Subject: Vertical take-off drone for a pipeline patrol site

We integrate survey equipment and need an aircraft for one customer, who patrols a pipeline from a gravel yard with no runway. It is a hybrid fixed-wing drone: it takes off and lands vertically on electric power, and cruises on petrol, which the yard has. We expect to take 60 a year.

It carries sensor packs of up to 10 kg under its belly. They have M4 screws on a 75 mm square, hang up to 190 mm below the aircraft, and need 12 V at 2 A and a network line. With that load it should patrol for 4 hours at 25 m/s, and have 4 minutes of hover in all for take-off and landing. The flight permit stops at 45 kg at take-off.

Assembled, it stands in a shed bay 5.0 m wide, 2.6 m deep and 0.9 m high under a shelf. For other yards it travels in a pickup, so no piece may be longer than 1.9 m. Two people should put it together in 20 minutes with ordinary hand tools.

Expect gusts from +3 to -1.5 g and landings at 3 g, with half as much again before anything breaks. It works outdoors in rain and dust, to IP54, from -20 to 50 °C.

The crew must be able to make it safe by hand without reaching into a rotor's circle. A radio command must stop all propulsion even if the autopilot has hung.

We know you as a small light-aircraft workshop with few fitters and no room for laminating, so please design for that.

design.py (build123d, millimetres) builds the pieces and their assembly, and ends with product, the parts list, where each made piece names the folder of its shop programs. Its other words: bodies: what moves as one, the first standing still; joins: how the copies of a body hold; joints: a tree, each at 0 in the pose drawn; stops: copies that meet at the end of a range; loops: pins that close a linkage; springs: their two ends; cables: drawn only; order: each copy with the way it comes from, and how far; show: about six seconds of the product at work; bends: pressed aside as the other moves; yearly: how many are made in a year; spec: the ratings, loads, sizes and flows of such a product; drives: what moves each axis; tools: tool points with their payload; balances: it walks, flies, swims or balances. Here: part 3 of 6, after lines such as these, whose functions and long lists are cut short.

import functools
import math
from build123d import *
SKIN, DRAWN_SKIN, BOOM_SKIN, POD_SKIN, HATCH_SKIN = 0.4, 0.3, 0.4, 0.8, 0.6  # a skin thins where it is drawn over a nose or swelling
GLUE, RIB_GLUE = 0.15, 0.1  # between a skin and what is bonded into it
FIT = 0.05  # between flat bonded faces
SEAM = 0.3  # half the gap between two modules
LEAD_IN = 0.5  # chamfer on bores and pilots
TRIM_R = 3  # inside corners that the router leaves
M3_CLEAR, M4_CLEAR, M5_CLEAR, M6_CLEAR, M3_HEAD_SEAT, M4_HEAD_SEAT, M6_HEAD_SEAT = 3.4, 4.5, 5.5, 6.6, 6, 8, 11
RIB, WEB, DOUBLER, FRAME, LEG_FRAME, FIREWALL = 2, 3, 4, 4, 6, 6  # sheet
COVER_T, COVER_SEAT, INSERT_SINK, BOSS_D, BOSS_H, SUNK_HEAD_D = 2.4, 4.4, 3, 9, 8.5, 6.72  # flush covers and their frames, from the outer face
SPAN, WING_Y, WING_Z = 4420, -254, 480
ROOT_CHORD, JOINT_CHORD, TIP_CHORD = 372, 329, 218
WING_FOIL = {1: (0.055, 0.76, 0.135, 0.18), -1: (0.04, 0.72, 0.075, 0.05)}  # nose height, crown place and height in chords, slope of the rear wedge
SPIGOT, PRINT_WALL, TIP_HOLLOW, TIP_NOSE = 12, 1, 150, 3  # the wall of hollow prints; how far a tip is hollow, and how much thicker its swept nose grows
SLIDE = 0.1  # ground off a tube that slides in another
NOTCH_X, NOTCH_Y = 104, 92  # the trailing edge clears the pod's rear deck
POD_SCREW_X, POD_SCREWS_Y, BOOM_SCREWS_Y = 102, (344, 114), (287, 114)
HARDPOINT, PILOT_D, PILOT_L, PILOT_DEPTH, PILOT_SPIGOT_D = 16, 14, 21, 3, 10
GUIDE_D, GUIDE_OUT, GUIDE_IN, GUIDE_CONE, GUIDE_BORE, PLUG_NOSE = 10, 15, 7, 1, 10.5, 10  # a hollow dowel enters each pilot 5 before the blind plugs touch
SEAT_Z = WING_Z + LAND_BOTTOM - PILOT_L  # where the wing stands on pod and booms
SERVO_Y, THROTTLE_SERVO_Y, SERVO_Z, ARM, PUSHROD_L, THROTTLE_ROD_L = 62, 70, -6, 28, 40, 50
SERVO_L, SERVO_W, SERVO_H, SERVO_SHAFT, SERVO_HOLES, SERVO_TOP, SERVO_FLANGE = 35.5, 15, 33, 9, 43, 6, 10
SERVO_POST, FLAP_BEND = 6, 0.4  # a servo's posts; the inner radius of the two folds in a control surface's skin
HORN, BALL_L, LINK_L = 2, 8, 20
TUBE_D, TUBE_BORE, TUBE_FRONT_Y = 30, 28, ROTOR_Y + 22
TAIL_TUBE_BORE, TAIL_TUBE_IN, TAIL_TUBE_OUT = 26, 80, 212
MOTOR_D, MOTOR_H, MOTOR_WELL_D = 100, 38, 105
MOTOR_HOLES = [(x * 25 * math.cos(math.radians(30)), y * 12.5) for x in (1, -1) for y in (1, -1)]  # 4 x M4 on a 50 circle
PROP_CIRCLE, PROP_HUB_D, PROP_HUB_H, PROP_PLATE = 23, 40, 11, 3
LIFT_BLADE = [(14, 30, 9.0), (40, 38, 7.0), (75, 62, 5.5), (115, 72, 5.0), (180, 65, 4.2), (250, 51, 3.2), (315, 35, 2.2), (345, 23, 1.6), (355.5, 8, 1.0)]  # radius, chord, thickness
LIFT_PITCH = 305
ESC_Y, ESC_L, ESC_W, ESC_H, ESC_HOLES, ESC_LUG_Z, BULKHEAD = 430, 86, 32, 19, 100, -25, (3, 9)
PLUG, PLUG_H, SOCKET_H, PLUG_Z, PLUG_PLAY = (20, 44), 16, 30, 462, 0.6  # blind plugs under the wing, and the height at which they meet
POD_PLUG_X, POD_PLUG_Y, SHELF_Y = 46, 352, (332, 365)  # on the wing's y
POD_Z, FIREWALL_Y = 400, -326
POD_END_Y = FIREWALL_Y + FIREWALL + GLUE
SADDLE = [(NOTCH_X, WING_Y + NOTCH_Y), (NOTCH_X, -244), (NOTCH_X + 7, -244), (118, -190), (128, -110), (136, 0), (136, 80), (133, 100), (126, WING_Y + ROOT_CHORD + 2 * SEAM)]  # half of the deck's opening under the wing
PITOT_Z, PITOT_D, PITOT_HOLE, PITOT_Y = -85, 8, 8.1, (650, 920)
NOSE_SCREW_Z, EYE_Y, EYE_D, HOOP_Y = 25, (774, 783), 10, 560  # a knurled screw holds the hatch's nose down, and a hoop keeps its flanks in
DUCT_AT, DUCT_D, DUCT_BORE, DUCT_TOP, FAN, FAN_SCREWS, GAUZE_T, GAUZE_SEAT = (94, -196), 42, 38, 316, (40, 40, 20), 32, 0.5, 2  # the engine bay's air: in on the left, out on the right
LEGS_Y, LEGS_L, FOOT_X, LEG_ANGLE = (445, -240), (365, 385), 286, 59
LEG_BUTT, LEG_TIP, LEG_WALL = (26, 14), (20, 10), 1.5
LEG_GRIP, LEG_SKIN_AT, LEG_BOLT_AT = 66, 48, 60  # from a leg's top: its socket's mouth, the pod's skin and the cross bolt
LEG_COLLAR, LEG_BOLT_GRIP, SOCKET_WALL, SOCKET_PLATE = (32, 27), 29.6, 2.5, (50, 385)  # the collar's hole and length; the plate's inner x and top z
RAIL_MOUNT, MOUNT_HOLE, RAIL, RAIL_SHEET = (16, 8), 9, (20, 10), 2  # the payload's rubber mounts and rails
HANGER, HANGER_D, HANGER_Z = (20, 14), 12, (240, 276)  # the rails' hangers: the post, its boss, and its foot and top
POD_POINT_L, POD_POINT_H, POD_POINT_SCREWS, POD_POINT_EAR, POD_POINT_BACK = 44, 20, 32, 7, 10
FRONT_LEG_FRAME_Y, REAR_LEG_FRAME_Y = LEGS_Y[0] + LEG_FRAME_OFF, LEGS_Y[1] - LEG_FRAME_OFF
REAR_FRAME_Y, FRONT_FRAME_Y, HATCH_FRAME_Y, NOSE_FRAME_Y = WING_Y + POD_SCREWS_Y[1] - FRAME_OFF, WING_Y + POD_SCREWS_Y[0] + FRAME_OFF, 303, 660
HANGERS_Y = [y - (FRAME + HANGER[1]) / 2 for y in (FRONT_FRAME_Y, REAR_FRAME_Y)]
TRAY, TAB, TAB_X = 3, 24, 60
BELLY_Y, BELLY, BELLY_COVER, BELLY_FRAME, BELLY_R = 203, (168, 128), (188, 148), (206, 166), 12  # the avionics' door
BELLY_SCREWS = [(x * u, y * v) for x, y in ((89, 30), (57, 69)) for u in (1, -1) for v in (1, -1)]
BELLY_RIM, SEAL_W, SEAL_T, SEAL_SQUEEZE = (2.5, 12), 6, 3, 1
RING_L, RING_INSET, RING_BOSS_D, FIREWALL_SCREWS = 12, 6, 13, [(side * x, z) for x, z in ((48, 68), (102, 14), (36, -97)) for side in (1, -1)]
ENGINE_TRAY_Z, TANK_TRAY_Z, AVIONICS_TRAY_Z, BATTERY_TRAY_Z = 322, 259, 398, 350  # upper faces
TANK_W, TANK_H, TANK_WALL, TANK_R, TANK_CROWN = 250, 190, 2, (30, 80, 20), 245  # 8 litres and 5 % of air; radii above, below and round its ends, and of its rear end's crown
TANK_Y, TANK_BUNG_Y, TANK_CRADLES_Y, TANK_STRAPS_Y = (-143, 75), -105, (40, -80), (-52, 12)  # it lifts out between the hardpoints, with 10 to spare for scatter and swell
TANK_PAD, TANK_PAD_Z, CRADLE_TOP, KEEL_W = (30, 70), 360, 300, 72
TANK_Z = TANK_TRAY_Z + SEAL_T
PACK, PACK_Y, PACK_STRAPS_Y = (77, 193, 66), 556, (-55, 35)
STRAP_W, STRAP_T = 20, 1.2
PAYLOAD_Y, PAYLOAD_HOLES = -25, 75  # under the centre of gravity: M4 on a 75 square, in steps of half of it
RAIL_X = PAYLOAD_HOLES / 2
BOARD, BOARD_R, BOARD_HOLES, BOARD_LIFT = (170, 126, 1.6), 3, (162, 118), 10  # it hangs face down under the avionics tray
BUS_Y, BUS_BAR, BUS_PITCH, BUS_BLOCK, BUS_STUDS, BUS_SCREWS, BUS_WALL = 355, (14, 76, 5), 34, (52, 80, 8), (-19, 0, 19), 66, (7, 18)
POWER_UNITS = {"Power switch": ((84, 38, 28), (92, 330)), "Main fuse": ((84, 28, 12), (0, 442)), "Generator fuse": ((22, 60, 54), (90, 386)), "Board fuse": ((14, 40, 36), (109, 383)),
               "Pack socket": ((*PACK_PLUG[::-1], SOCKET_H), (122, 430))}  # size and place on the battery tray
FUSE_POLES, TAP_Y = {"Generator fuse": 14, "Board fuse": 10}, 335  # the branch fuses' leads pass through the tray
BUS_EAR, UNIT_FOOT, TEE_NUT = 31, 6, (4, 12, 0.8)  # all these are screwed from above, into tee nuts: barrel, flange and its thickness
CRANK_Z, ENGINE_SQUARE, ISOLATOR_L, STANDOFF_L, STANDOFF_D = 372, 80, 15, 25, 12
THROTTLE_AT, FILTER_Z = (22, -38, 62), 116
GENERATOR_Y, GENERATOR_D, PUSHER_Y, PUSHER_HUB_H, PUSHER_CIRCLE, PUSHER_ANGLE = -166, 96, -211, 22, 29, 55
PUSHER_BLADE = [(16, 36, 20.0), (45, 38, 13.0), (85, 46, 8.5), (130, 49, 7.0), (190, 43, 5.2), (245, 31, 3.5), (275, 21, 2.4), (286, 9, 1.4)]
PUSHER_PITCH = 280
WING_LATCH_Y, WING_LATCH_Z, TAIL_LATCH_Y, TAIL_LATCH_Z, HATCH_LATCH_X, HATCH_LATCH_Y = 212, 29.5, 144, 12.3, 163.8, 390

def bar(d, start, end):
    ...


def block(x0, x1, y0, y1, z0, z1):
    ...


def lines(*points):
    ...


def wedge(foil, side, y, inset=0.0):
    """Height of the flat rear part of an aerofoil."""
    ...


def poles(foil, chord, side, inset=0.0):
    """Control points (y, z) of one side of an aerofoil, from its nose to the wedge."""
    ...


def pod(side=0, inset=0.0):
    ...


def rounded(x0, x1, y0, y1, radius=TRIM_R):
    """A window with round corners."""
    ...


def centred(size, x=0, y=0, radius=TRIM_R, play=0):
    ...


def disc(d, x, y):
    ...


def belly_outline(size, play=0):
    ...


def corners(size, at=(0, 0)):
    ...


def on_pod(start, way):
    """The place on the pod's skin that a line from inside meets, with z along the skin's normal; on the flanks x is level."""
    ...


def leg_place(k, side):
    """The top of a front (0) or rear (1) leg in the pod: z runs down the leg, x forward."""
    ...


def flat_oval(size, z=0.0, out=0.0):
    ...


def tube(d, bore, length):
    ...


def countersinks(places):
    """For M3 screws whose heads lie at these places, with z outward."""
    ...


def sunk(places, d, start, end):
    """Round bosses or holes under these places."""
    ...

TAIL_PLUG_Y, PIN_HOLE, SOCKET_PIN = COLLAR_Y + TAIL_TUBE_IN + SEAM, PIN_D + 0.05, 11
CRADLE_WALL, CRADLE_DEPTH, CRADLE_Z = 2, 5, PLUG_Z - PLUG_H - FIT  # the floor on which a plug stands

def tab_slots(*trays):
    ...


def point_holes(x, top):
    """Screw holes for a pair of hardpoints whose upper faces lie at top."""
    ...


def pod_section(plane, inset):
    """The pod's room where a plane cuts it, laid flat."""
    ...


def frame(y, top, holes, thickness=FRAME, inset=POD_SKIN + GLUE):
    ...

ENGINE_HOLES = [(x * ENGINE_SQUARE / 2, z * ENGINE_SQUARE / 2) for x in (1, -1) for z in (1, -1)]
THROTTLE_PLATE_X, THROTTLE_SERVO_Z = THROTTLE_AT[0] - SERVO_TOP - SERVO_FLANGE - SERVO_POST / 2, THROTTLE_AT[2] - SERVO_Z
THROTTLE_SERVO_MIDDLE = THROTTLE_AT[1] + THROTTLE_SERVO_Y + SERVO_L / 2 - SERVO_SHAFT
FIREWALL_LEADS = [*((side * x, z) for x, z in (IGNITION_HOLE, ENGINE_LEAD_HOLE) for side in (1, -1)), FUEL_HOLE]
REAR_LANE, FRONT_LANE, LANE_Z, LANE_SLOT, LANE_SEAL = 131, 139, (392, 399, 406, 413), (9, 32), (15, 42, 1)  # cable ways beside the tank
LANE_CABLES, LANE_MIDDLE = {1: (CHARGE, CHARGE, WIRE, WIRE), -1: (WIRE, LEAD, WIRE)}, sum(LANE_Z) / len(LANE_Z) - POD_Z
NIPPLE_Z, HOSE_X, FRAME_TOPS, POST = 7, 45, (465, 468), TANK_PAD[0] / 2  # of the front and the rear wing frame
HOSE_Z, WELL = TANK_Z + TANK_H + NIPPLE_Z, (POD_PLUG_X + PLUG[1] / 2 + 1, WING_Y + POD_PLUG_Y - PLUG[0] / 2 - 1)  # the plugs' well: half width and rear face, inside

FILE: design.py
ROD_SLOT_AT, ROD_FLAP = (THROTTLE_AT[0] + 1 + BALL_L / 2, CRANK_Z - POD_Z + THROTTLE_AT[2] + ARM - 0.3), (12, 30, 1)
GROMMET_D, GROMMET_BORE, GROMMET_LIP, CRADLE_SEAT_Z = 11, 5.2, 2, CRADLE_Z - 3


def make_firewall():
    """Six screws hold it; it comes away with the engine, the throttle servo and the engine tray."""
    z = CRANK_Z - POD_Z
    rod = centred((12, 20), *ROD_SLOT_AT, 4)
    plate = rounded(THROTTLE_PLATE_X - SERVO_POST / 2 - 0.1, THROTTLE_PLATE_X + SERVO_POST / 2 + 0.1, z + THROTTLE_SERVO_Z - 10.1, z + THROTTLE_SERVO_Z + 10.1, 0)
    holes = [*(disc(M5_CLEAR, x, z + dz) for x, dz in ENGINE_HOLES), *(disc(GROMMET_D, *p) for p in FIREWALL_LEADS), *(disc(M4_CLEAR, *p) for p in FIREWALL_SCREWS), rod, plate]
    return frame(POD_END_Y + FIREWALL / 2, 600, holes, FIREWALL, 0)


def make_rod_flap():
    """Two of these close the throttle rod's slot against rain and exhaust; the link pushes their lips aside."""
    with BuildPart() as flap_:
        with BuildSketch():
            with Locations((FIT, 0)):
                Rectangle(*ROD_FLAP[:2], align=(Align.MIN, Align.CENTER))
            SlotOverall(11, 3.4, rotation=90, mode=Mode.SUBTRACT)
        extrude(amount=ROD_FLAP[2])
    return flap_.part


def make_firewall_ring():
    """Bonded into the pod's end, with a boss for each of the firewall's screws; each boss runs out into the flared ring over its whole length."""
    y = FIREWALL_Y + FIREWALL
    with BuildPart() as ring:
        add(block(-150, 150, y, y + RING_L, -150, 150))
        add(pod(0, RING_INSET), mode=Mode.SUBTRACT)
        with BuildSketch(Plane.XZ.offset(-y)):
            with Locations([Location((x, z), math.degrees(math.atan2(z, x))) for x, z in FIREWALL_SCREWS]):
                SlotCenterPoint((RING_BOSS_D, 0), (0, 0), RING_BOSS_D)
        extrude(amount=-RING_L)
        add(pod(0, POD_SKIN + GLUE), mode=Mode.INTERSECT)
        add([bar(5, (x, y, z), (x, y + RING_L, z)) for x, z in FIREWALL_SCREWS], mode=Mode.SUBTRACT)
    return ring.part


FRAME_RIM = 16


def lightened(y, *windows):
    """These windows, as far as they leave a rim along the skin."""
    room = pod_section(Plane.XZ.offset(-y), FRAME_RIM)
    return [(window & room).face() for window in windows]


def lane_slots(x):
    return [centred(LANE_SLOT, side * x, LANE_MIDDLE, 4) for side in (1, -1)]


LEG_WINDOW_X, LEG_WINDOW_Z, LEG_WINDOW_R = TAB_X + TAB / 2 + 2, ENGINE_TRAY_Z - TRAY - 6, 5  # the rear frame's window: half width, floor and corners
LEG_STRUT_Z = (356, 398)  # the strut across it passes over the engine tray's units and under the fuel hose


def leg_frame_window(k):
    """The front frame's lets the pitot's hoses through, the rear one's the engine tray with its units."""
    if k == 0:
        return rounded(-56, 56, -128, -72, 16)
    half = [(LEG_WINDOW_X, LEG_WINDOW_Z - POD_Z), (LEG_WINDOW_X, -50), (116, 20), (116, 100)]
    window = Face(Wire.make_polygon([*half, *((-x, z) for x, z in half[::-1])]))
    return window.fillet_2d(LEG_WINDOW_R, window.vertices().group_by(Axis.Y)[0])


LEG_FRAME_TOPS = (BATTERY_TRAY_Z - TRAY - FIT, 412)


def make_front_leg_frame():
    return frame(FRONT_LEG_FRAME_Y, LEG_FRAME_TOPS[0], [leg_frame_window(0)], LEG_FRAME)


def make_rear_leg_frame():
    """A strut across its window closes it to a ring, which holds the legs against spreading."""
    under, over = (z - POD_Z for z in LEG_STRUT_Z)
    window = rounded(-LEG_WINDOW_X, LEG_WINDOW_X, LEG_WINDOW_Z - POD_Z, under, LEG_WINDOW_R)
    notch = (leg_frame_window(1) & rounded(-200, 200, over, 200, 0)).face()
    return frame(REAR_LEG_FRAME_Y, LEG_FRAME_TOPS[1], [window, notch], LEG_FRAME)


def leg_socket(k, hand):
    """A sleeve on a plate that is bonded to a leg frame. Its collar passes through the tub, so the leg's cross bolt is reached from outside."""
    place, way, (hole, collar_l) = leg_place(k, 1), 1 - 2 * k, LEG_COLLAR
    face, neck, half = LEGS_Y[k] + way * (hole / 2 - FIT), LEG_GRIP - collar_l, LEG_BUTT[1] / 2 + SOCKET_WALL
    with BuildPart() as socket:
        add(block(SOCKET_PLATE[0], 200, face, face - way * SOCKET_WALL, -200, min(SOCKET_PLATE[1], LEG_FRAME_TOPS[k] - 6) - POD_Z) & pod(-1, POD_SKIN + GLUE))
        extrude(Plane.XZ.offset(-face) * leg_frame_window(k), amount=2 * SOCKET_WALL, both=True, mode=Mode.SUBTRACT)
        with BuildSketch(Plane(place).offset(-SOCKET_WALL)):
            add(flat_oval(LEG_BUTT, 0, SOCKET_WALL))
            add(rounded(0, way * (hole / 2 - 1), -half, half, 0))
        extrude(amount=neck + SOCKET_WALL)
        add(place * bar(hole - 2 * GLUE, (0, 0, neck), (0, 0, LEG_GRIP)))
        extrude(place * flat_oval(LEG_BUTT, 0, 0.15), amount=LEG_GRIP, dir=Plane(place).z_dir, mode=Mode.SUBTRACT)
        add(place * bar(M3_CLEAR, (-hole, 0, LEG_BOLT_AT), (hole, 0, LEG_BOLT_AT)), mode=Mode.SUBTRACT)
        add([place * block(end * LEG_BOLT_GRIP / 2, end * hole, -hole, hole, LEG_BOLT_AT - 4, LEG_GRIP) for end in (1, -1)], mode=Mode.SUBTRACT)
        if hand < 0:
            mirror(about=Plane.YZ, mode=Mode.REPLACE)
    return socket.part


def make_front_right_leg_socket():
    return leg_socket(0, 1)


def make_front_left_leg_socket():
    return leg_socket(0, -1)


def make_rear_right_leg_socket():
    return leg_socket(1, 1)


def make_rear_left_leg_socket():
    return leg_socket(1, -1)


def make_rear_wing_frame():
    windows = [*(rounded(side * POST, side * 114, -68, 24, 20) for side in (1, -1)), rounded(-34, 34, -113, -78, 9)]
    return frame(REAR_FRAME_Y, FRAME_TOPS[1], [*windows, disc(GROMMET_D, HOSE_X, HOSE_Z - POD_Z), *lane_slots(REAR_LANE), *point_holes(POD_SCREW_X, SEAT_Z), *tab_slots(ENGINE_TRAY_Z)])


def make_front_wing_frame():
    notch = rounded(-WELL[0] - CRADLE_WALL - 0.2, WELL[0] + CRADLE_WALL + 0.2, CRADLE_SEAT_Z - POD_Z, 100, 0)
    windows = [*(rounded(side * POST, side * 114, -112, -16, 34) for side in (1, -1)), *(rounded(side * POST, side * 114, 6, 24, 8) for side in (1, -1))]
    return frame(FRONT_FRAME_Y, FRAME_TOPS[0], [*windows, *lane_slots(FRONT_LANE), notch, *point_holes(POD_SCREW_X, SEAT_Z), *tab_slots(AVIONICS_TRAY_Z)])


def make_hatch_frame():
    windows = [*lightened(HATCH_FRAME_Y, rounded(-170, 170, 6, 150, 0)), rounded(-142, 142, -42, -14, 12), *lightened(HATCH_FRAME_Y, rounded(-170, 170, -150, -64, 0))]
    return frame(HATCH_FRAME_Y, 600, [*windows, *tab_slots(AVIONICS_TRAY_Z, BATTERY_TRAY_Z)])


def tank_cradle(y):
    """A low frame in the tub's bilge, notched for the tank's tray."""
    z = TANK_TRAY_Z - POD_Z
    return frame(y, CRADLE_TOP, [tank_section(-SEAL_T - FIT).translate((0, TANK_Z - POD_Z)), rounded(-KEEL_W / 2 - 0.1, KEEL_W / 2 + 0.1, z - TRAY - FIT, 0, 0)], SEAL_W)


def make_front_tank_cradle():
    return tank_cradle(TANK_CRADLES_Y[0])


def make_rear_tank_cradle():
    return tank_cradle(TANK_CRADLES_Y[1])


def lane_seal(side):
    """A rubber diaphragm over a cable way, which hugs each cable."""
    with BuildPart() as seal:
        with BuildSketch():
            RectangleRounded(*LANE_SEAL[:2], 4)
            add([disc(d + 0.1, 0, z - POD_Z - LANE_MIDDLE) for d, z in zip(LANE_CABLES[side], LANE_Z)], mode=Mode.SUBTRACT)
        extrude(amount=LANE_SEAL[2] / 2, both=True)
    return seal.part


def make_right_lane_seal():
    return lane_seal(1)


def make_left_lane_seal():
    return lane_seal(-1)


VAPOUR_WALL, VAPOUR_WALL_Z = (244, 0.25), (281, 430)


def make_vapour_wall():
    """It shuts a frame's windows, between the tank and the electrics."""
    with BuildPart() as wall:
        with BuildSketch() as outline:
            add(rounded(-VAPOUR_WALL[0] / 2, VAPOUR_WALL[0] / 2, *(z - POD_Z for z in VAPOUR_WALL_Z), 0))
            fillet(outline.vertices().group_by(Axis.Y)[0], 40)
        extrude(amount=VAPOUR_WALL[1])
    return wall.part


def well_rim(inset):
    """Seen from above: the line on which the tank's bay is sealed to the wing, along the front frame and round the back of the plugs."""
    half, rear = WELL
    y0, y1 = (FRONT_FRAME_Y + FRAME / 2 - back for back in (SEAL_W, 0))
    rim = rounded(-half - SEAL_W, half + SEAL_W, rear - SEAL_W, y1, 0) + rounded(-200, 200, y0, y1, 0) - rounded(-half, half, rear, 200, 0)
    return (rim & saddle_plan(inset)).face()


def make_pod_plug_cradle():
    """It rides on the front wing frame and walls both plugs off from the tank's bay, up to the wing."""
    (half, rear), floor, seat, top = WELL, CRADLE_Z - POD_Z, CRADLE_SEAT_Z + FIT - POD_Z, FRAME_TOPS[0] + FIT - POD_Z
    y0, y1, front = FRONT_FRAME_Y - FRAME / 2 - FIT, FRONT_FRAME_Y + FRAME / 2, rear + PLUG[0] + 1 + CRADLE_WALL
    out = half + CRADLE_WALL
    with BuildPart() as cradle:
        extrude(well_rim(GLUE + SEAM).translate((0, 0, top - 2)), amount=15, dir=(0, 0, 1))
        add(block(-200, 200, y0, y1, 0, top), mode=Mode.SUBTRACT)
        add([block(-out, out, rear - CRADLE_WALL, y1, seat, top + 1), block(-out, out, y1, front, seat, floor + 3), block(-out, out, y0 - CRADLE_WALL, y0, seat - 8, seat)])
        add([over_saddle(SEAL_T - SEAL_SQUEEZE), block(-half, half, rear, 200, floor + CRADLE_DEPTH, 100), block(CRADLE_WALL + half - 2 * POD_PLUG_X, 2 * POD_PLUG_X - half - CRADLE_WALL, rear, 200, floor, 100)], mode=Mode.SUBTRACT)
        for x in (POD_PLUG_X, -POD_PLUG_X):
            extrude(centred(PLUG[::-1], x, WING_Y + POD_PLUG_Y, 3, 0.1).translate((0, 0, floor)), amount=CRADLE_DEPTH, dir=(0, 0, 1), mode=Mode.SUBTRACT)
    return cradle.part


def air_duct(side):
    """A grille flush with the tub, on a tube with a ledge for the gauze; the inlet ends in a seat for the fan."""
    x, y, top = side * DUCT_AT[0], DUCT_AT[1], DUCT_TOP - POD_Z
    post = lambda d: bar(d, (x, y, -200), (x, y, top))
    with BuildPart() as duct:
        add(post(DUCT_D - 2 * GLUE) & pod(-1))
        add((post(DUCT_D + 10) & pod(-1, POD_SKIN + GLUE)) - pod(-1, COVER_T + GLUE))
        if side < 0:
            extrude(centred(FAN, x, y, 4).translate((0, 0, top)), amount=7, dir=(0, 0, -1))
            add([bar(4, (*hole, top), (*hole, top - 6)) for hole in corners((FAN_SCREWS, FAN_SCREWS), (x, y))], mode=Mode.SUBTRACT)
        ledge = bar(DUCT_D, (x, y, top - 2 * GAUZE_SEAT), (x, y, top - GAUZE_SEAT)) - post(DUCT_BORE - 2 * GAUZE_SEAT)
        add((post(DUCT_BORE) & pod(-1, COVER_T + GLUE)) - ledge, mode=Mode.SUBTRACT)
        for dx, length in ((0, 36), (6, 34), (-6, 34), (12, 26), (-12, 26)):
            extrude(centred((4.4, length), x + dx, y, 2).translate((0, 0, top - 3 * GAUZE_SEAT)), amount=100, dir=(0, 0, -1), mode=Mode.SUBTRACT)
    return duct.part


def make_air_inlet():
    return air_duct(-1)


def make_air_outlet():
    return air_duct(1)

LEDGE_Y, LEDGE_DEPTH = HATCH_FRAME_Y + (FRAME + SEAL_W) / 2 + FIT, HATCH_SKIN + SEAL_T - SEAL_SQUEEZE


def make_seal_ledge():
    """An arch on the hatch frame's front face."""
    return frame(LEDGE_Y, 600, [pod_section(Plane.XZ.offset(-LEDGE_Y), LEDGE_DEPTH + 6), rounded(-200, 200, -200, 0, 0)], SEAL_W, LEDGE_DEPTH)


def make_hatch_seal():
    """Drawn free; the shut hatch squeezes it by a third, and the seam above the power tray stays dry."""
    return frame(LEDGE_Y, 600, [pod_section(Plane.XZ.offset(SEAL_W / 2 - LEDGE_Y), LEDGE_DEPTH - FIT), rounded(-200, 200, -200, 0, 0)], SEAL_W, LEDGE_DEPTH - SEAL_T)


def over_saddle(drop):
    """All that lies above the wing's underside, lowered by drop."""
    *curve, rear = [Vector(-160, WING_Y + y, WING_Z - POD_Z + z - drop) for y, z in [*poles(WING_FOIL, ROOT_CHORD, -1), (0, wedge(WING_FOIL, -1, 0))]]
    return Solid.extrude(Face(Wire([Edge.make_bezier(*curve), *lines(curve[-1], rear, *(p + Vector(0, 0, 20) for p in (rear, curve[0])), curve[0])])), (320, 0, 0))


RAIL_HEM = 1.2


def saddle_strip(hand, top, bottom=None):
    """A strip beside the deck's opening, between two depths under the wing, or from the first down to the deck."""
    (x0, y0), *edge = [(x + SEAM, y - SEAM) for x, y in SADDLE[1:]]
    with BuildPart() as strip:
        with BuildSketch(Plane.XY.offset(30)):
            Polygon((x0 + SEAM, y0 - SEAL_W), (edge[0][0] + SEAL_W, y0 - SEAL_W), *((x + SEAL_W, y) for x, y in edge), *edge[::-1], (x0 + SEAM, y0), align=None)
            with Locations((0, WING_Y + ROOT_CHORD - 2)):
                Rectangle(400, 20, align=(Align.CENTER, Align.MIN), mode=Mode.SUBTRACT)
        extrude(amount=55)
        add(over_saddle(top), mode=Mode.SUBTRACT)
        if bottom:
            add(over_saddle(bottom), mode=Mode.INTERSECT)
        else:
            add(pod(1), mode=Mode.SUBTRACT)
            with BuildSketch(Plane.YZ):  # its lower edge is blunted where the deck falls away
                hem = [(y, on_pod((x + SEAL_W - RAIL_HEM, y, 0), (0, 0, 1)).position.Z) for x, y in ((a + (b - a) * k / 3, u + (v - u) * k / 3) for (a, u), (b, v) in zip(edge, edge[1:]) for k in range(3))]
                Polygon((hem[0][0], 0), (edge[-1][1], 0), (edge[-1][1], hem[-1][1]), *hem[::-1], align=None)
            extrude(amount=200, both=True, mode=Mode.SUBTRACT)
        if hand < 0:
            mirror(about=Plane.YZ, mode=Mode.REPLACE)
    return strip.part


def make_right_saddle_rail():
    return saddle_strip(1, SEAL_T - SEAL_SQUEEZE)


def make_left_saddle_rail():
    return saddle_strip(-1, SEAL_T - SEAL_SQUEEZE)


def saddle_seal(hand):
    """Drawn free; the wing's screws squeeze it by a third."""
    return saddle_strip(hand, -SEAL_SQUEEZE, SEAL_T - SEAL_SQUEEZE)


SADDLE_Y, RAIL_FOOT, RAIL_WALL, RAIL_FLANGE = (SADDLE[0][1], SADDLE[-1][1]), FRAME_TOPS[1] + FIT - POD_Z, 1.5, 7  # the two seams across the pod's back
FRONT_SEAL_Y = SADDLE_Y[1] - 9


def saddle_plan(inset):
    """All that lies between the side rails, less inset."""
    edge = [(x + SEAM - inset, y - SEAM) for x, y in SADDLE[2:]]
    return Face(Wire.make_polygon([*edge, *((-x, y) for x, y in edge[::-1])]))


def cross_seal(plan):
    """Drawn free; it meets the side seals, and the wing's screws squeeze it by a third."""
    with BuildPart() as seal:
        extrude(plan.translate((0, 0, 50)), amount=35, dir=(0, 0, 1))
        add(over_saddle(-SEAL_SQUEEZE), mode=Mode.SUBTRACT)
        add(over_saddle(SEAL_T - SEAL_SQUEEZE), mode=Mode.INTERSECT)
    return seal.part


def make_front_saddle_seal():
    return cross_seal((rounded(-200, 200, FRONT_SEAL_Y, FRONT_SEAL_Y + SEAL_W, 0) & saddle_plan(FIT)).face())


def make_rear_saddle_seal():
    x, y = NOTCH_X + 2 * SEAM, SADDLE_Y[0] + 2 * SEAM
    strips = rounded(-200, 200, y, y + SEAL_W, 0) + [rounded(left, left + SEAL_W, -300, y + 1, 0) for left in (x, -x - SEAL_W)]
    return cross_seal((strips & saddle_plan(FIT)).face())


def make_tank_bay_seal():
    return cross_seal(well_rim(FIT))


def cross_rail(ledge, wall, flange):
    """A wall that hangs from the deck's edge and a ledge under the wing, seen from above. Together they are a gutter under the seam, which runs out on to the deck at both ends."""
    def prism(face):
        return Solid.extrude(face.face().translate((0, 0, RAIL_FOOT)), (0, 0, 50))

    with BuildPart() as rail:
        add([prism(wall), prism(flange) - pod(1, POD_SKIN + GLUE + RAIL_WALL)])
        add(pod(1, POD_SKIN + GLUE), mode=Mode.INTERSECT)
        add(ledge)
    return rail.part


def make_front_saddle_rail():
    y, gutter = SADDLE_Y[1], FRONT_SEAL_Y + SEAL_W
    plan = (rounded(-200, 200, FRONT_SEAL_Y, y - 1, 0) & saddle_plan(GLUE + SEAM + 0.5)).face()
    ledge = Solid.extrude(plan.translate((0, 0, RAIL_FOOT)), (0, 0, 12)) - [over_saddle(SEAL_T - SEAL_SQUEEZE), block(-200, 200, gutter, y, RAIL_FOOT + 5, 100)]
    sole = block(3 - SADDLE[-1][0], SADDLE[-1][0] - 3, gutter, y + 1, RAIL_FOOT, RAIL_FOOT + 5)
    return cross_rail([ledge, sole], rounded(-200, 200, y, y + RAIL_WALL, 0), rounded(-120, 120, y, y + RAIL_FLANGE, 0))


def make_rear_saddle_rail():
    """It also caps the rear wing frame."""
    y, end = SADDLE_Y[0], SADDLE[1][1]
    tongue = lambda inset: rounded(inset - NOTCH_X, NOTCH_X - inset, -300, y - inset, max(TRIM_R - inset, 1))
    bounds = rounded(-200, 200, end + TRIM_R, REAR_FRAME_Y + FRAME / 2, 0)
    legs = [rounded(*sorted((side * (NOTCH_X + GLUE), side * (SADDLE[2][0] - GLUE))), end + GLUE, y + 5) for side in (1, -1)]
    plan = ((rounded(-200, 200, y - 3, 0, 0) & saddle_plan(GLUE + SEAM) & bounds) + legs - tongue(-GLUE)).face()
    ledge = Solid.extrude(plan.translate((0, 0, RAIL_FOOT)), (0, 0, 12)) - over_saddle(SEAL_T - SEAL_SQUEEZE)
    sole = Solid.extrude(((tongue(-1) - tongue(1)) & bounds).face().translate((0, 0, RAIL_FOOT)), (0, 0, 4))
    return cross_rail([ledge, sole], (tongue(0) - tongue(RAIL_WALL)) & bounds, (tongue(0) - tongue(RAIL_FLANGE)) & bounds)


SILL_Y, SILL_T = HATCH_LATCH_Y + 26, FRAME
SILL_INSIDE = [(149, SILL_Y - 10), (147, 580), (132, 673), (105, 731), (62, 761), (0, 769)]


def make_nose_frame():
    windows = lightened(NOSE_FRAME_Y, rounded(-130, 130, -42, -14, 12), *(rounded(side * 12, side * 170, -150, -62, 10) for side in (1, -1)))
    return frame(NOSE_FRAME_Y, POD_Z - SILL_T / 2 - FIT, [*windows, disc(PITOT_D + 0.2, 0, PITOT_Z), *tab_slots(BATTERY_TRAY_Z)])


def make_hatch_sill():
    """A horseshoe that stands half out of the tub and locates the hatch."""
    with BuildPart() as sill:
        with BuildSketch():
            add(pod_section(Plane.XY.offset(-SILL_T / 2), POD_SKIN + GLUE))
            add(rounded(-200, 200, -400, SILL_Y, 0), mode=Mode.SUBTRACT)
            with BuildLine():
                Spline(*SILL_INSIDE, *((-x, y) for x, y in SILL_INSIDE[-2::-1]))
                Line(SILL_INSIDE[0], (-SILL_INSIDE[0][0], SILL_INSIDE[0][1]))
            make_face(mode=Mode.SUBTRACT)
        extrude(amount=SILL_T / 2, both=True)
    return sill.part


def sill_band(outer, inner):
    """A strip on the sill between two depths under the hatch's face."""
    plane = Plane.XY.offset(SILL_T / 2 + SEAL_W)
    with BuildPart() as band:
        with BuildSketch():
            add(pod_section(plane, outer))
            add([pod_section(plane, inner), rounded(-200, 200, -400, SILL_Y, 0)], mode=Mode.SUBTRACT)
        extrude(amount=SEAL_W)
    return band.part


def make_sill_ledge():
    return sill_band(LEDGE_DEPTH, LEDGE_DEPTH + FRAME)


def make_sill_seal():
    """Drawn free; the shut hatch squeezes it by a third."""
    return sill_band(LEDGE_DEPTH - SEAL_T, LEDGE_DEPTH - FIT)


def make_hatch_hoop():
    foot = SILL_T / 2 + SEAL_W + 1
    return frame(HOOP_Y, 600, [pod_section(Plane.XZ.offset(-HOOP_Y), FRAME_RIM - 3), rounded(-200, 200, -200, foot, 0)], TRAY, HATCH_SKIN + GLUE)


def make_hatch_eye():
    """Bonded through the hatch's nose, with a flat seat for the screw's head."""
    ends = [(0, y, NOSE_SCREW_Z) for y in EYE_Y]
    with BuildPart() as eye:
        add(bar(EYE_D + 8, *ends) & pod(1, HATCH_SKIN + GLUE))
        add(bar(EYE_D - 2 * GLUE, *ends))
        add(bar(M4_CLEAR, *ends), mode=Mode.SUBTRACT)
    return eye.part


BRACKET_FACE = EYE_Y[0] - FIT


def make_nose_bracket():
    """It grips the sill from behind, and holds the insert for the hatch's screw."""
    edge, jaw, back = SILL_INSIDE[-1][1] - 0.5, SILL_T / 2 + FIT, BRACKET_FACE - 10
    with BuildPart() as bracket:
        with BuildSketch(Plane.YZ):
            add(rounded(back, BRACKET_FACE, -jaw - 3, NOSE_SCREW_Z + 6, 1))
            add(rounded(edge, 800, -jaw, jaw, 0), mode=Mode.SUBTRACT)
        extrude(amount=10, both=True)
        add(bar(5, (0, back, NOSE_SCREW_Z), (0, BRACKET_FACE, NOSE_SCREW_Z)), mode=Mode.SUBTRACT)
    return bracket.part


def tray(rear, front, half, holes, rear_tabs=True):
    """A shelf between two frames, with two tabs at each end; x and y are the pod's."""
    with BuildPart() as piece:
        with BuildSketch():
            add(Face(Wire.make_polygon([(side * w, y) for side, rows in ((1, half), (-1, half[::-1])) for y, w in rows])) if isinstance(half, list) else rounded(-half, half, rear + FRAME / 2 * rear_tabs + FIT, front - FRAME / 2 - FIT, 0))
            for x in (TAB_X, -TAB_X):
                add(rounded(x - TAB / 2, x + TAB / 2, rear - FRAME / 2 if rear_tabs else front - FRAME, front + FRAME / 2, 0))
            for hole in holes:
                add(hole, mode=Mode.SUBTRACT)
        extrude(amount=-TRAY)
    return piece.part


UNITS = {"Ignition": ((46, 62, 22), (-44, -196, ENGINE_TRAY_Z)), "Generator controller": ((60, 66, 28), (38, -195, ENGINE_TRAY_Z)),
         "Autopilot": ((44, 94, 31), (0, BELLY_Y, AVIONICS_TRAY_Z)), "Radio": ((52, 76, 20), (-70, BELLY_Y, AVIONICS_TRAY_Z))}  # size and place
BACKUP, BACKUP_AT = (22, 68, 36), (94, PACK_Y + sum(PACK_STRAPS_Y) / 2)


def unit_holes(name):
    (w, length, _), at = UNITS[name]
    return corners((w - 10, length - 10), at)


def strap_slots(half, ys, middle=0):
    return [rounded(x - 2, x + 2, y - STRAP_W / 2 - 1, y + STRAP_W / 2 + 1, 1.5) for x in (middle + half, middle - half) for y in ys]


def make_engine_tray():
    holes = [disc(M3_CLEAR, *p) for name in ("Ignition", "Generator controller") for p in unit_holes(name)]
    return tray(FIREWALL_Y + FIREWALL, REAR_FRAME_Y, TAB_X + TAB / 2, [*holes, rounded(-52, 52, -302, -242, 15)], False)


def make_tank_tray():
    """A plank from cradle to cradle, which anchors the straps."""
    front, rear = TANK_CRADLES_Y
    with BuildPart() as plank:
        with BuildSketch():
            add(rounded(-KEEL_W / 2, KEEL_W / 2, rear - SEAL_W / 2, front + SEAL_W / 2, 0))
            add(centred((KEEL_W - 32, 36), 0, (front + rear) / 2, 10), mode=Mode.SUBTRACT)
        extrude(amount=-TRAY)
    return plank.part


def make_avionics_tray():
    holes = [disc(M3_CLEAR, *p) for p in [*unit_holes("Autopilot"), *unit_holes("Radio"), *corners(BOARD_HOLES, (0, BELLY_Y))]]
    windows = [centred((52, 100), 53, BELLY_Y, 10), *(centred((140, 32), 0, BELLY_Y + y, 10) for y in (71, -71))]
    return tray(FRONT_FRAME_Y, HATCH_FRAME_Y, 97, [*holes, *windows])


def feet(name):
    """A power unit's two M3 holes, from its middle."""
    w, length, _ = POWER_UNITS[name][0]
    return [(end * (w / 2 - 5), end * (5 - length / 2)) if w > length else (0, end * (length / 2 - 5)) for end in (1, -1)]


def fuse_leads(name):
    """Where a branch fuse's leads pass the tray: the switch's tap, the fuse's inlet and its outlet."""
    x, y = POWER_UNITS[name][1]
    return (x, TAP_Y), (x, y - FUSE_POLES[name] / 2), (x, y + FUSE_POLES[name] / 2)


BUS_EARS = [(end * BUS_EAR, end * BUS_EAR) for end in (1, -1)]
TRAY_SCREWS = [*((x, BUS_Y + y) for x, y in BUS_EARS), *((side * x + dx, y + dy) for name, (_, (x, y)) in POWER_UNITS.items() for side in (1, -1)[:1 + (name == "Pack socket")] for dx, dy in feet(name))]


def make_battery_tray():
    half = [(HATCH_FRAME_Y + FRAME / 2 + FIT, 138), (458, 138), (486, 112), (570, 112), (NOSE_FRAME_Y - FRAME / 2 - FIT, 84)]
    windows = [*(rounded(x - 30, x + 30, PACK_Y + y0, PACK_Y + y1, 10) for x in (37, -37) for y0, y1 in ((-90, -66), (-44, 24), (46, 90))), rounded(-124, -42, 320, 392, 12), rounded(-98, 66, 404, 422, 8)]
    holes = [*(disc(TEE_NUT[0], *p) for p in TRAY_SCREWS), *(disc(6, *p) for name in FUSE_POLES for p in fuse_leads(name))]
    return tray(HATCH_FRAME_Y, NOSE_FRAME_Y, half, [*windows, *holes, *strap_slots(PACK[0] + 1.2, [PACK_Y + y for y in PACK_STRAPS_Y]), *strap_slots(BACKUP[0] / 2 + 0.7, BACKUP_AT[1:], BACKUP_AT[0])])


def make_throttle_servo_plate():
    """Its x is the engine's y."""
    with BuildPart() as plate:
        with BuildSketch():
            add(rounded(FIREWALL + FIT, THROTTLE_SERVO_MIDDLE + 31, -14, 14, 0))
            add(rounded(0, FIREWALL + 1, -10, 10, 0))
            with Locations((THROTTLE_SERVO_MIDDLE, 0)):
                Rectangle(SERVO_L + 0.4, SERVO_W + 0.4, mode=Mode.SUBTRACT)
                with GridLocations(SERVO_HOLES, 0, 2, 1):
                    Circle(M3_CLEAR / 2, mode=Mode.SUBTRACT)
        extrude(amount=SERVO_POST / 2, both=True)
    return plate.part


def make_pod_hardpoint():
    """A block whose two ears are screwed to a frame, with a seat for a hollow dowel; z runs from its top."""
    half, back = HARDPOINT / 2, -POD_POINT_BACK
    with BuildPart() as point:
        with BuildSketch() as outline:
            add([rounded(-half, half, back, half, 0), rounded(-POD_POINT_L / 2, POD_POINT_L / 2, back, back + POD_POINT_EAR, 0)])
            fillet([v for v in outline.vertices() if abs(abs(v.X) - half) < 0.01 and abs(v.Y) < half - 1], 4.5)
        extrude(amount=POD_POINT_H, dir=(0, 0, -1))
        CounterBoreHole(3, GUIDE_D / 2, GUIDE_IN)
        with Locations(Plane.XZ), Locations([(end * POD_POINT_SCREWS / 2, -POD_POINT_H / 2) for end in (1, -1)]):
            Cylinder(2.5, 2 * POD_POINT_BACK, mode=Mode.SUBTRACT)
    return point.part


def spacer(d, bore, length, edge=LEAD_IN):
    with BuildPart() as piece:
        add(tube(d, bore, length))
        chamfer([e for e in piece.edges().filter_by(GeomType.CIRCLE) if e.radius > d / 2 - 0.1], edge)
    return piece.part


def make_engine_standoff():
    return spacer(STANDOFF_D, 5, STANDOFF_L)


def tank_section(inset):
    """Across the pod, from the tank's bottom."""
    face = rounded(inset - TANK_W / 2, TANK_W / 2 - inset, inset, TANK_H - inset, 0)
    face = face.fillet_2d(TANK_R[0] - inset, face.vertices().group_by(Axis.Y)[-1])
    return face.fillet_2d(TANK_R[1] - inset, face.vertices().group_by(Axis.Y)[0])


def tank_body(inset):
    """Its y is the pod's."""
    with BuildPart() as body:
        extrude(Plane.XZ.offset(inset - TANK_Y[1]) * tank_section(inset), amount=TANK_Y[1] - TANK_Y[0], dir=(0, -1, 0))
        add(bar(2 * (TANK_CROWN - inset), (0, TANK_Y[0] + TANK_CROWN, -1), (0, TANK_Y[0] + TANK_CROWN, TANK_H + 1)), mode=Mode.INTERSECT)
        fillet([edge for face in (body.faces().sort_by(Axis.Y)[end] for end in (0, -1)) for edge in face.edges()], TANK_R[2] - inset)
    return body.part


TANK_BUNG_D = 25


def make_fuel_tank():
    with BuildPart() as tank:
        add(tank_body(0))
        add(tank_body(TANK_WALL), mode=Mode.SUBTRACT)
        add(bar(TANK_BUNG_D, (0, TANK_BUNG_Y, TANK_H / 2), (0, TANK_BUNG_Y, TANK_H)), mode=Mode.SUBTRACT)
    return tank.part


def make_cradle_pad():
    """A foam strip between a cradle and the tank; z runs along the pod."""
    with BuildPart() as pad:
        with BuildSketch():
            add(tank_section(-SEAL_T))
            add([tank_section(0), rounded(-200, 200, CRADLE_TOP - TANK_Z, 300, 0)], mode=Mode.SUBTRACT)
        extrude(amount=SEAL_W / 2, both=True)
    return pad.part


def end_pad(thickness):
    """Foam that takes the tank's swell, and keeps it off the hardpoints; drawn free."""
    with BuildPart() as pad:
        extrude(centred(TANK_PAD, radius=0), amount=thickness, dir=(0, 0, 1))
    return pad.part


def strap(half, high, upper_radius, lower_radius):
    """A band drawn tight round a load and the tray under it."""
    with BuildPart() as band:
        with BuildSketch(Plane.XZ):
            for out, mode in ((STRAP_T, Mode.ADD), (0.02, Mode.SUBTRACT)):
                face = rounded(-half - out, half + out, -TRAY - out, high + out, 0)
                face = face.fillet_2d(upper_radius + out, face.vertices().group_by(Axis.Y)[-1])
                add(face.fillet_2d(lower_radius + out, face.vertices().group_by(Axis.Y)[0]), mode=mode)
        extrude(amount=STRAP_W / 2, both=True)
    return band.part


def make_tank_strap():
    return strap(TANK_W / 2, SEAL_T + TANK_H, TANK_R[0], TANK_R[1] + SEAL_T + TRAY)


def make_battery_strap():
    return strap(PACK[0] + 0.5, PACK[2], 0.05, 0.05)


def make_backup_strap():
    return strap(BACKUP[0] / 2, BACKUP[2], 0.05, 0.05)


PAYLOAD_NUTS_Y, CLINCH_D = [PAYLOAD_Y + k * PAYLOAD_HOLES / 2 for k in (-1, 0, 1, 2)], 5.4
RAIL_Z, RAIL_Y = HANGER_Z[0] - RAIL_MOUNT[1], (HANGERS_Y[1] - 12, HANGERS_Y[0] + 12)


def make_payload_rail():
    """A channel, open downward, that hangs under the wing frames on rubber mounts with a screw through each; z runs from its top."""
    half, depth = RAIL[0] / 2, RAIL[1]
    with BuildPart() as rail:
        with BuildSketch(Plane.XZ.offset(-RAIL_Y[1])):
            add(rounded(-half, half, -depth, 0, 0))
            add(rounded(RAIL_SHEET - half, half - RAIL_SHEET, -depth, -RAIL_SHEET, 0), mode=Mode.SUBTRACT)
        extrude(amount=RAIL_Y[1] - RAIL_Y[0])
        for d, ys in ((MOUNT_HOLE, HANGERS_Y), (CLINCH_D, PAYLOAD_NUTS_Y)):
            with Locations([(0, y) for y in ys]):
                Hole(d / 2)
    return rail.part


def rail_hanger(k, side):
    """A post that is bonded to the tub and to the front (0) or rear (1) wing frame, with a boss through the belly for a rail's screw."""
    x, y, (foot, top) = side * RAIL_X, HANGERS_Y[k], (z - POD_Z for z in HANGER_Z)
    with BuildPart() as hanger:
        extrude(centred(HANGER, x, y, 2, -FIT).translate((0, 0, foot)), amount=top - foot, dir=(0, 0, 1))
        add(pod(-1, POD_SKIN + GLUE), mode=Mode.INTERSECT)
        add(bar(HANGER_D - 2 * GLUE, (x, y, foot), (x, y, top)))
        add(bar(6, (x, y, foot), (x, y, foot + 10)), mode=Mode.SUBTRACT)
    return hanger.part


def make_front_right_rail_hanger():
    return rail_hanger(0, 1)


def make_front_left_rail_hanger():
    return rail_hanger(0, -1)


def make_rear_right_rail_hanger():
    return rail_hanger(1, 1)


def make_rear_left_rail_hanger():
    return rail_hanger(1, -1)


@functools.cache
def belly_heads():
    return [on_pod((x, BELLY_Y + y, 0), (0, 0, -1)) for x, y in BELLY_SCREWS]


def belly_prism(size, play=0):
    return Solid.extrude(belly_outline(size, play).translate((0, 0, -80)), (0, 0, -100))


def make_belly_cover():
    """The door to the regulator board, thin inside its rim."""
    with BuildPart() as cover:
        add(belly_prism(BELLY_COVER) - pod(-1, COVER_T))
        add(pod(-1), mode=Mode.INTERSECT)
        add(belly_prism(BELLY, -SEAM) & pod(-1, PRINT_WALL), mode=Mode.SUBTRACT)
        add(countersinks(belly_heads()), mode=Mode.SUBTRACT)
    return cover.part


def make_belly_frame():
    """Its rim stiffens the tub round the opening."""
    with BuildPart() as seat:
        add(belly_prism(BELLY_FRAME) & pod(-1, POD_SKIN + GLUE))
        add(pod(-1, COVER_SEAT) - belly_prism(BELLY, BELLY_RIM[0]), mode=Mode.SUBTRACT)
        add(pod(-1, BELLY_RIM[1]), mode=Mode.SUBTRACT)
        add(belly_prism(BELLY_COVER, SEAM) - pod(-1, COVER_T + FIT), mode=Mode.SUBTRACT)
        add(belly_prism(BELLY), mode=Mode.SUBTRACT)
        add(sunk(belly_heads(), BOSS_D, INSERT_SINK + 0.4, BOSS_H))
        add(sunk(belly_heads(), 4, 0, BOSS_H), mode=Mode.SUBTRACT)
    return seat.part


def make_bus_bar():
    with BuildPart() as bus:
        with BuildSketch():
            RectangleRounded(*BUS_BAR[:2], 3)
            with Locations([(0, y) for y in BUS_STUDS]):
                Circle(3, mode=Mode.SUBTRACT)
            with GridLocations(0, BUS_SCREWS, 1, 2):
                Circle(M3_CLEAR / 2, mode=Mode.SUBTRACT)
        extrude(amount=BUS_BAR[2])
    return bus.part


def make_bus_block():
    with BuildPart() as holder:
        with BuildSketch():
            RectangleRounded(*BUS_BLOCK[:2], 4)
        extrude(amount=BUS_BLOCK[2])
        with BuildSketch():
            add([centred((20, 10), x - math.copysign(5, x), y, 4) for x, y in BUS_EARS])
            add([disc(M3_CLEAR, *ear) for ear in BUS_EARS], mode=Mode.SUBTRACT)
        extrude(amount=UNIT_FOOT)
        with BuildSketch(Plane.XY.offset(BUS_BLOCK[2])):  # a wall between the poles
            Rectangle(BUS_WALL[0], BUS_BLOCK[1])
        extrude(amount=BUS_WALL[1])
        add(block(-BUS_WALL[0], BUS_WALL[0], -BUS_SCREWS / 2 + 5, BUS_SCREWS / 2 - 5, BUS_BLOCK[2] - 2, BUS_BLOCK[2] + BUS_WALL[1]) - block(-1, 1, -50, 50, 0, 50), mode=Mode.SUBTRACT)
        with Locations([(x * BUS_PITCH / 2, y, BUS_BLOCK[2]) for x in (1, -1) for y in BUS_STUDS]):
            Hole(5, 6)
        with Locations([(x, y, BUS_BLOCK[2]) for x, y in corners((BUS_PITCH, BUS_SCREWS))]):
            Hole(2, 6)
        with Locations([(0, end * BUS_SCREWS / 2, BUS_BLOCK[2] + BUS_WALL[1]) for end in (1, -1)]):
            Hole(2, 7)
    return holder.part


BUS_COVER = (88, BUS_BLOCK[1] + 4, 1.5)


def make_bus_cover():
    """A roof on the block's wall, over bars and lugs."""
    with BuildPart() as cover:
        with BuildSketch(Plane.YZ):
            add(rounded(-BUS_COVER[1] / 2, BUS_COVER[1] / 2, -10, BUS_COVER[2], 0))
            add(rounded(BUS_COVER[2] - BUS_COVER[1] / 2, BUS_COVER[1] / 2 - BUS_COVER[2], -10, 0, 0), mode=Mode.SUBTRACT)
        extrude(amount=BUS_COVER[0] / 2, both=True)
        with GridLocations(0, BUS_SCREWS, 1, 2):
            Hole(M3_CLEAR / 2)
    return cover.part


def make_regulator_board():
    with BuildPart() as board:
        with BuildSketch():
            RectangleRounded(*BOARD[:2], BOARD_R)
            with Locations(corners(BOARD_HOLES)):
                Circle(1.6, mode=Mode.SUBTRACT)
        extrude(amount=BOARD[2])
    return board.part


# ---- Bought units

def blades(rows, pitch, hand, hub_d, hub_h, circle, screw):
    """A two-blade propeller that pulls toward +z when it turns the way of hand; z = 0 is the hub's seat."""
    sections = []
    for radius, chord, thick in rows:
        angle = min(math.atan(pitch / (2 * math.pi * radius)), math.asin(min(max(hub_h - thick - 1, 0) / chord, 1)) if radius < 2 * hub_d else 1)
        at = lambda u, v: Vector(radius, hand * (u * math.cos(angle) - v * math.sin(angle)), hub_h / 2 + u * math.sin(angle) + v * math.cos(angle))
        nose, tail = 0.42 * chord, -0.58 * chord
        sections.append(Wire([Edge.make_bezier(at(nose, 0), at(nose, k * thick), at(0, k * thick), at(tail, 0)) for k in (0.9, -0.43)]))
    with BuildPart() as propeller:
        Cylinder(hub_d / 2, hub_h, align=(Align.CENTER, Align.CENTER, Align.MIN))
        blade = Solid.make_loft(sections)
        add([blade, blade.rotate(Axis.Z, 180)])
        add(bar(hub_d + 2, (0, 0, hub_h), (0, 0, hub_h + 9)), mode=Mode.SUBTRACT)
        add(bar(hub_d + 2, (0, 0, 0), (0, 0, -9)), mode=Mode.SUBTRACT)
        Hole(5.05)
        with PolarLocations(circle / 2, 4, 45):
            Hole(screw / 2 + 0.15)
    return propeller.part


def make_anticlockwise_propeller():
    return blades(LIFT_BLADE, LIFT_PITCH, 1, PROP_HUB_D, PROP_HUB_H, PROP_CIRCLE, 4)


def make_clockwise_propeller():
    return blades(LIFT_BLADE, LIFT_PITCH, -1, PROP_HUB_D, PROP_HUB_H, PROP_CIRCLE, 4)


def make_pusher_propeller():
    return blades(PUSHER_BLADE, PUSHER_PITCH, 1, 44, PUSHER_HUB_H, PUSHER_CIRCLE, 5)


def clamp_plate(d, thickness, circle, screw):
    with BuildPart() as plate:
        with BuildSketch():
            Circle(d / 2)
            Circle(5.1, mode=Mode.SUBTRACT)
            with PolarLocations(circle / 2, 4, 45):
                Circle(screw / 2 + 0.25, mode=Mode.SUBTRACT)
        extrude(amount=thickness)
    return plate.part


def make_propeller_plate():
    return clamp_plate(PROP_HUB_D - 2, PROP_PLATE, PROP_CIRCLE, 4)


def make_pusher_plate():
    return clamp_plate(42, PROP_PLATE, PUSHER_CIRCLE, 5)


MOTOR_BEARINGS_Z, STACK_D, STACK_Z = (2, 18), 88, (8, 26)


def make_lift_stator():
    """Base, bearing tube and a wound stack of 24 teeth; z runs from the base."""
    with BuildPart() as stator:
        with BuildSketch(Plane.XZ):
            Polygon((14, 0), (31, 0), (31, STACK_Z[0]), (STACK_D / 2, STACK_Z[0]), (STACK_D / 2, STACK_Z[1]), (29, STACK_Z[1]), (29, 13), (17, 13), (17, 25), (14, 25),
                    (14, 18), (12.5, 18), (12.5, 9), (14, 9), align=None)
        revolve(axis=Axis.Z)
        with BuildSketch(Plane.XY.offset(STACK_Z[0])):
            with PolarLocations(STACK_D / 2 - 5, 24):
                Rectangle(12, 2)
        extrude(amount=STACK_Z[1] - STACK_Z[0], mode=Mode.SUBTRACT)
        for x, y in MOTOR_HOLES:
            add(bar(4, (x, y, 0), (x, y, 9)), mode=Mode.SUBTRACT)
    return stator.part


def make_lift_rotor():
    """Bell with its magnets, spoked top, shaft and propeller seat."""
    r = MOTOR_D / 2
    with BuildPart() as rotor:
        with BuildSketch(Plane.XZ):
            Polygon((0, 1), (7.5, 1), (7.5, 25), (9.5, 25), (9.5, 28), (r - 2, 28), (r - 2, STACK_Z[1]), (STACK_D / 2 + 0.6, STACK_Z[1]), (STACK_D / 2 + 0.6, STACK_Z[0] - 1), (r, STACK_Z[0] - 1), (r, 30), (r - 3, 32),
                    (24, 34), (20, MOTOR_H), (5, MOTOR_H), (5, MOTOR_H + 8), (0, MOTOR_H + 8), align=None)
        revolve(axis=Axis.Z)
        with BuildSketch(Plane.XY.offset(27)):
            with PolarLocations(35, 6):
                SlotOverall(26, 15, rotation=90)
        extrude(amount=10, mode=Mode.SUBTRACT)
        with Locations((0, 0, MOTOR_H)), PolarLocations(PROP_CIRCLE / 2, 4, 45):
            Hole(2, 9)
    return rotor.part


def make_motor_bearing():
    return tube(28, 15.04, 7)


def make_speed_controller():
    """A potted case with a lug at each end and fins below; z runs from the lugs' upper faces."""
    with BuildPart() as esc:
        add(block(-ESC_W / 2, ESC_W / 2, -ESC_L / 2, ESC_L / 2, 8 - ESC_H, 8))
        extrude(rounded(-ESC_W / 2, ESC_W / 2, -ESC_HOLES / 2 - 5, ESC_HOLES / 2 + 5), amount=3, dir=(0, 0, -1))
        with BuildSketch(Plane.XY.offset(8 - ESC_H)):
            with GridLocations(4.5, 0, 6, 1):
                Rectangle(2.5, ESC_L)
        extrude(amount=5, mode=Mode.SUBTRACT)
        with GridLocations(0, ESC_HOLES, 1, 2):
            Hole(1.7)
    return esc.part


def plug_nose(size, play):
    """A keyed nose: one corner is cut off."""
    b, a = (length / 2 - 3 + play for length in size)
    return Face(Wire.make_polygon([(-b, -a), (b, -a), (b, a - 4), (b - 4, a), (-b, a)]))


def power_plug(size):
    """Its nose ends in a lead-in."""
    with BuildPart() as plug:
        extrude(centred(size), amount=PLUG_H, dir=(0, 0, -1))
        extrude(plug_nose(size, 0), amount=PLUG_NOSE)
        chamfer(plug.edges().group_by(Axis.Z)[-1], 2)
    return plug.part


def power_socket(size, play):
    with BuildPart() as socket:
        extrude(centred(size), amount=SOCKET_H, dir=(0, 0, 1))
        extrude(plug_nose(size, play), amount=PLUG_NOSE + 0.5, mode=Mode.SUBTRACT)
    return socket.part


def round_plug(d, socket):
    """One half of a round signal connector; they meet at z = 0."""
    with BuildPart() as half:
        add(bar(d, (0, 0, SEAM), (0, 0, 14)) if socket else bar(d, (0, 0, -SEAM), (0, 0, -14)))
        play = 0.15 * socket
        with BuildSketch(Plane.XY.offset(-1)):
            Circle(0.32 * d + play)
            with Locations((0.26 * d + play, 0)):
                Rectangle(d, d, align=(Align.MIN, Align.CENTER), mode=Mode.SUBTRACT)
        extrude(amount=9 + 3 * play, mode=Mode.SUBTRACT if socket else Mode.ADD)
    return half.part


def make_wing_plug():
    return round_plug(12, False)


def make_wing_socket():
    return round_plug(12, True)


def make_tail_plug():
    return round_plug(TAIL_TUBE_BORE - 0.1, False)


def make_tail_plug_socket():
    with BuildPart() as socket:
        add(round_plug(TUBE_BORE - SLIDE, True))
        add(bar(PIN_HOLE, (0, 6, SOCKET_PIN), (0, TUBE_D, SOCKET_PIN)), mode=Mode.SUBTRACT)
    return socket.part


def make_servo():
    """z runs along the shaft from the case's top, and the case along +x."""
    middle = SERVO_L / 2 - SERVO_SHAFT
    with BuildPart() as servo:
        extrude(rounded(-SERVO_SHAFT, SERVO_L - SERVO_SHAFT, -SERVO_W / 2, SERVO_W / 2, 1.5), amount=SERVO_H, dir=(0, 0, -1))
        with BuildSketch(Plane.XY.offset(-SERVO_FLANGE)):
            with Locations((middle, 0)):
                RectangleRounded(SERVO_HOLES + 6, SERVO_W, 1.5)
                with GridLocations(SERVO_HOLES, 0, 2, 1):
                    Circle(1.6, mode=Mode.SUBTRACT)
        extrude(amount=2)
        add(bar(10, (0, 0, 0), (0, 0, 2)))
        add(bar(6.06, (0, 0, -6), (0, 0, 2)), mode=Mode.SUBTRACT)
    return servo.part


def lever(shaft_d, shaft_from):
    """An arm along +x on a shaft, with an M3 hole at its end; its outer face lies at z = 1."""
    with BuildPart() as arm:
        with BuildSketch(Plane.XY.offset(-2)):
            with Locations((ARM / 2, 0)):
                SlotCenterToCenter(ARM, 7)
            Circle(4.5)
            with Locations((ARM, 0)):
                Circle(1.5, mode=Mode.SUBTRACT)
        extrude(amount=3)
        add(bar(shaft_d, (0, 0, shaft_from), (0, 0, -2)))
    return arm.part


def make_servo_arm():
    return lever(6, -SERVO_TOP - 5.9)


def make_throttle_lever():
    return lever(5, -38)


def make_link_ball():
    with BuildPart() as ball:
        Sphere(3)
        Cylinder(2.2, BALL_L)
        Hole(1.5)
    return ball.part


def make_ball_link():
    with BuildPart() as link:
        Cylinder(4.2, 3.6)
        add([block(0, 9, -2, 2, -1.8, 1.8), bar(5.5, (7, 0, 0), (LINK_L, 0, 0))])
        Sphere(3.03, mode=Mode.SUBTRACT)
        Cylinder(2.6, 4, mode=Mode.SUBTRACT)
        add(bar(3, (9, 0, 0), (LINK_L, 0, 0)), mode=Mode.SUBTRACT)
    return link.part


CYLINDER_X, MUFFLER_SCREWS = (33, 104), (-14, 14)
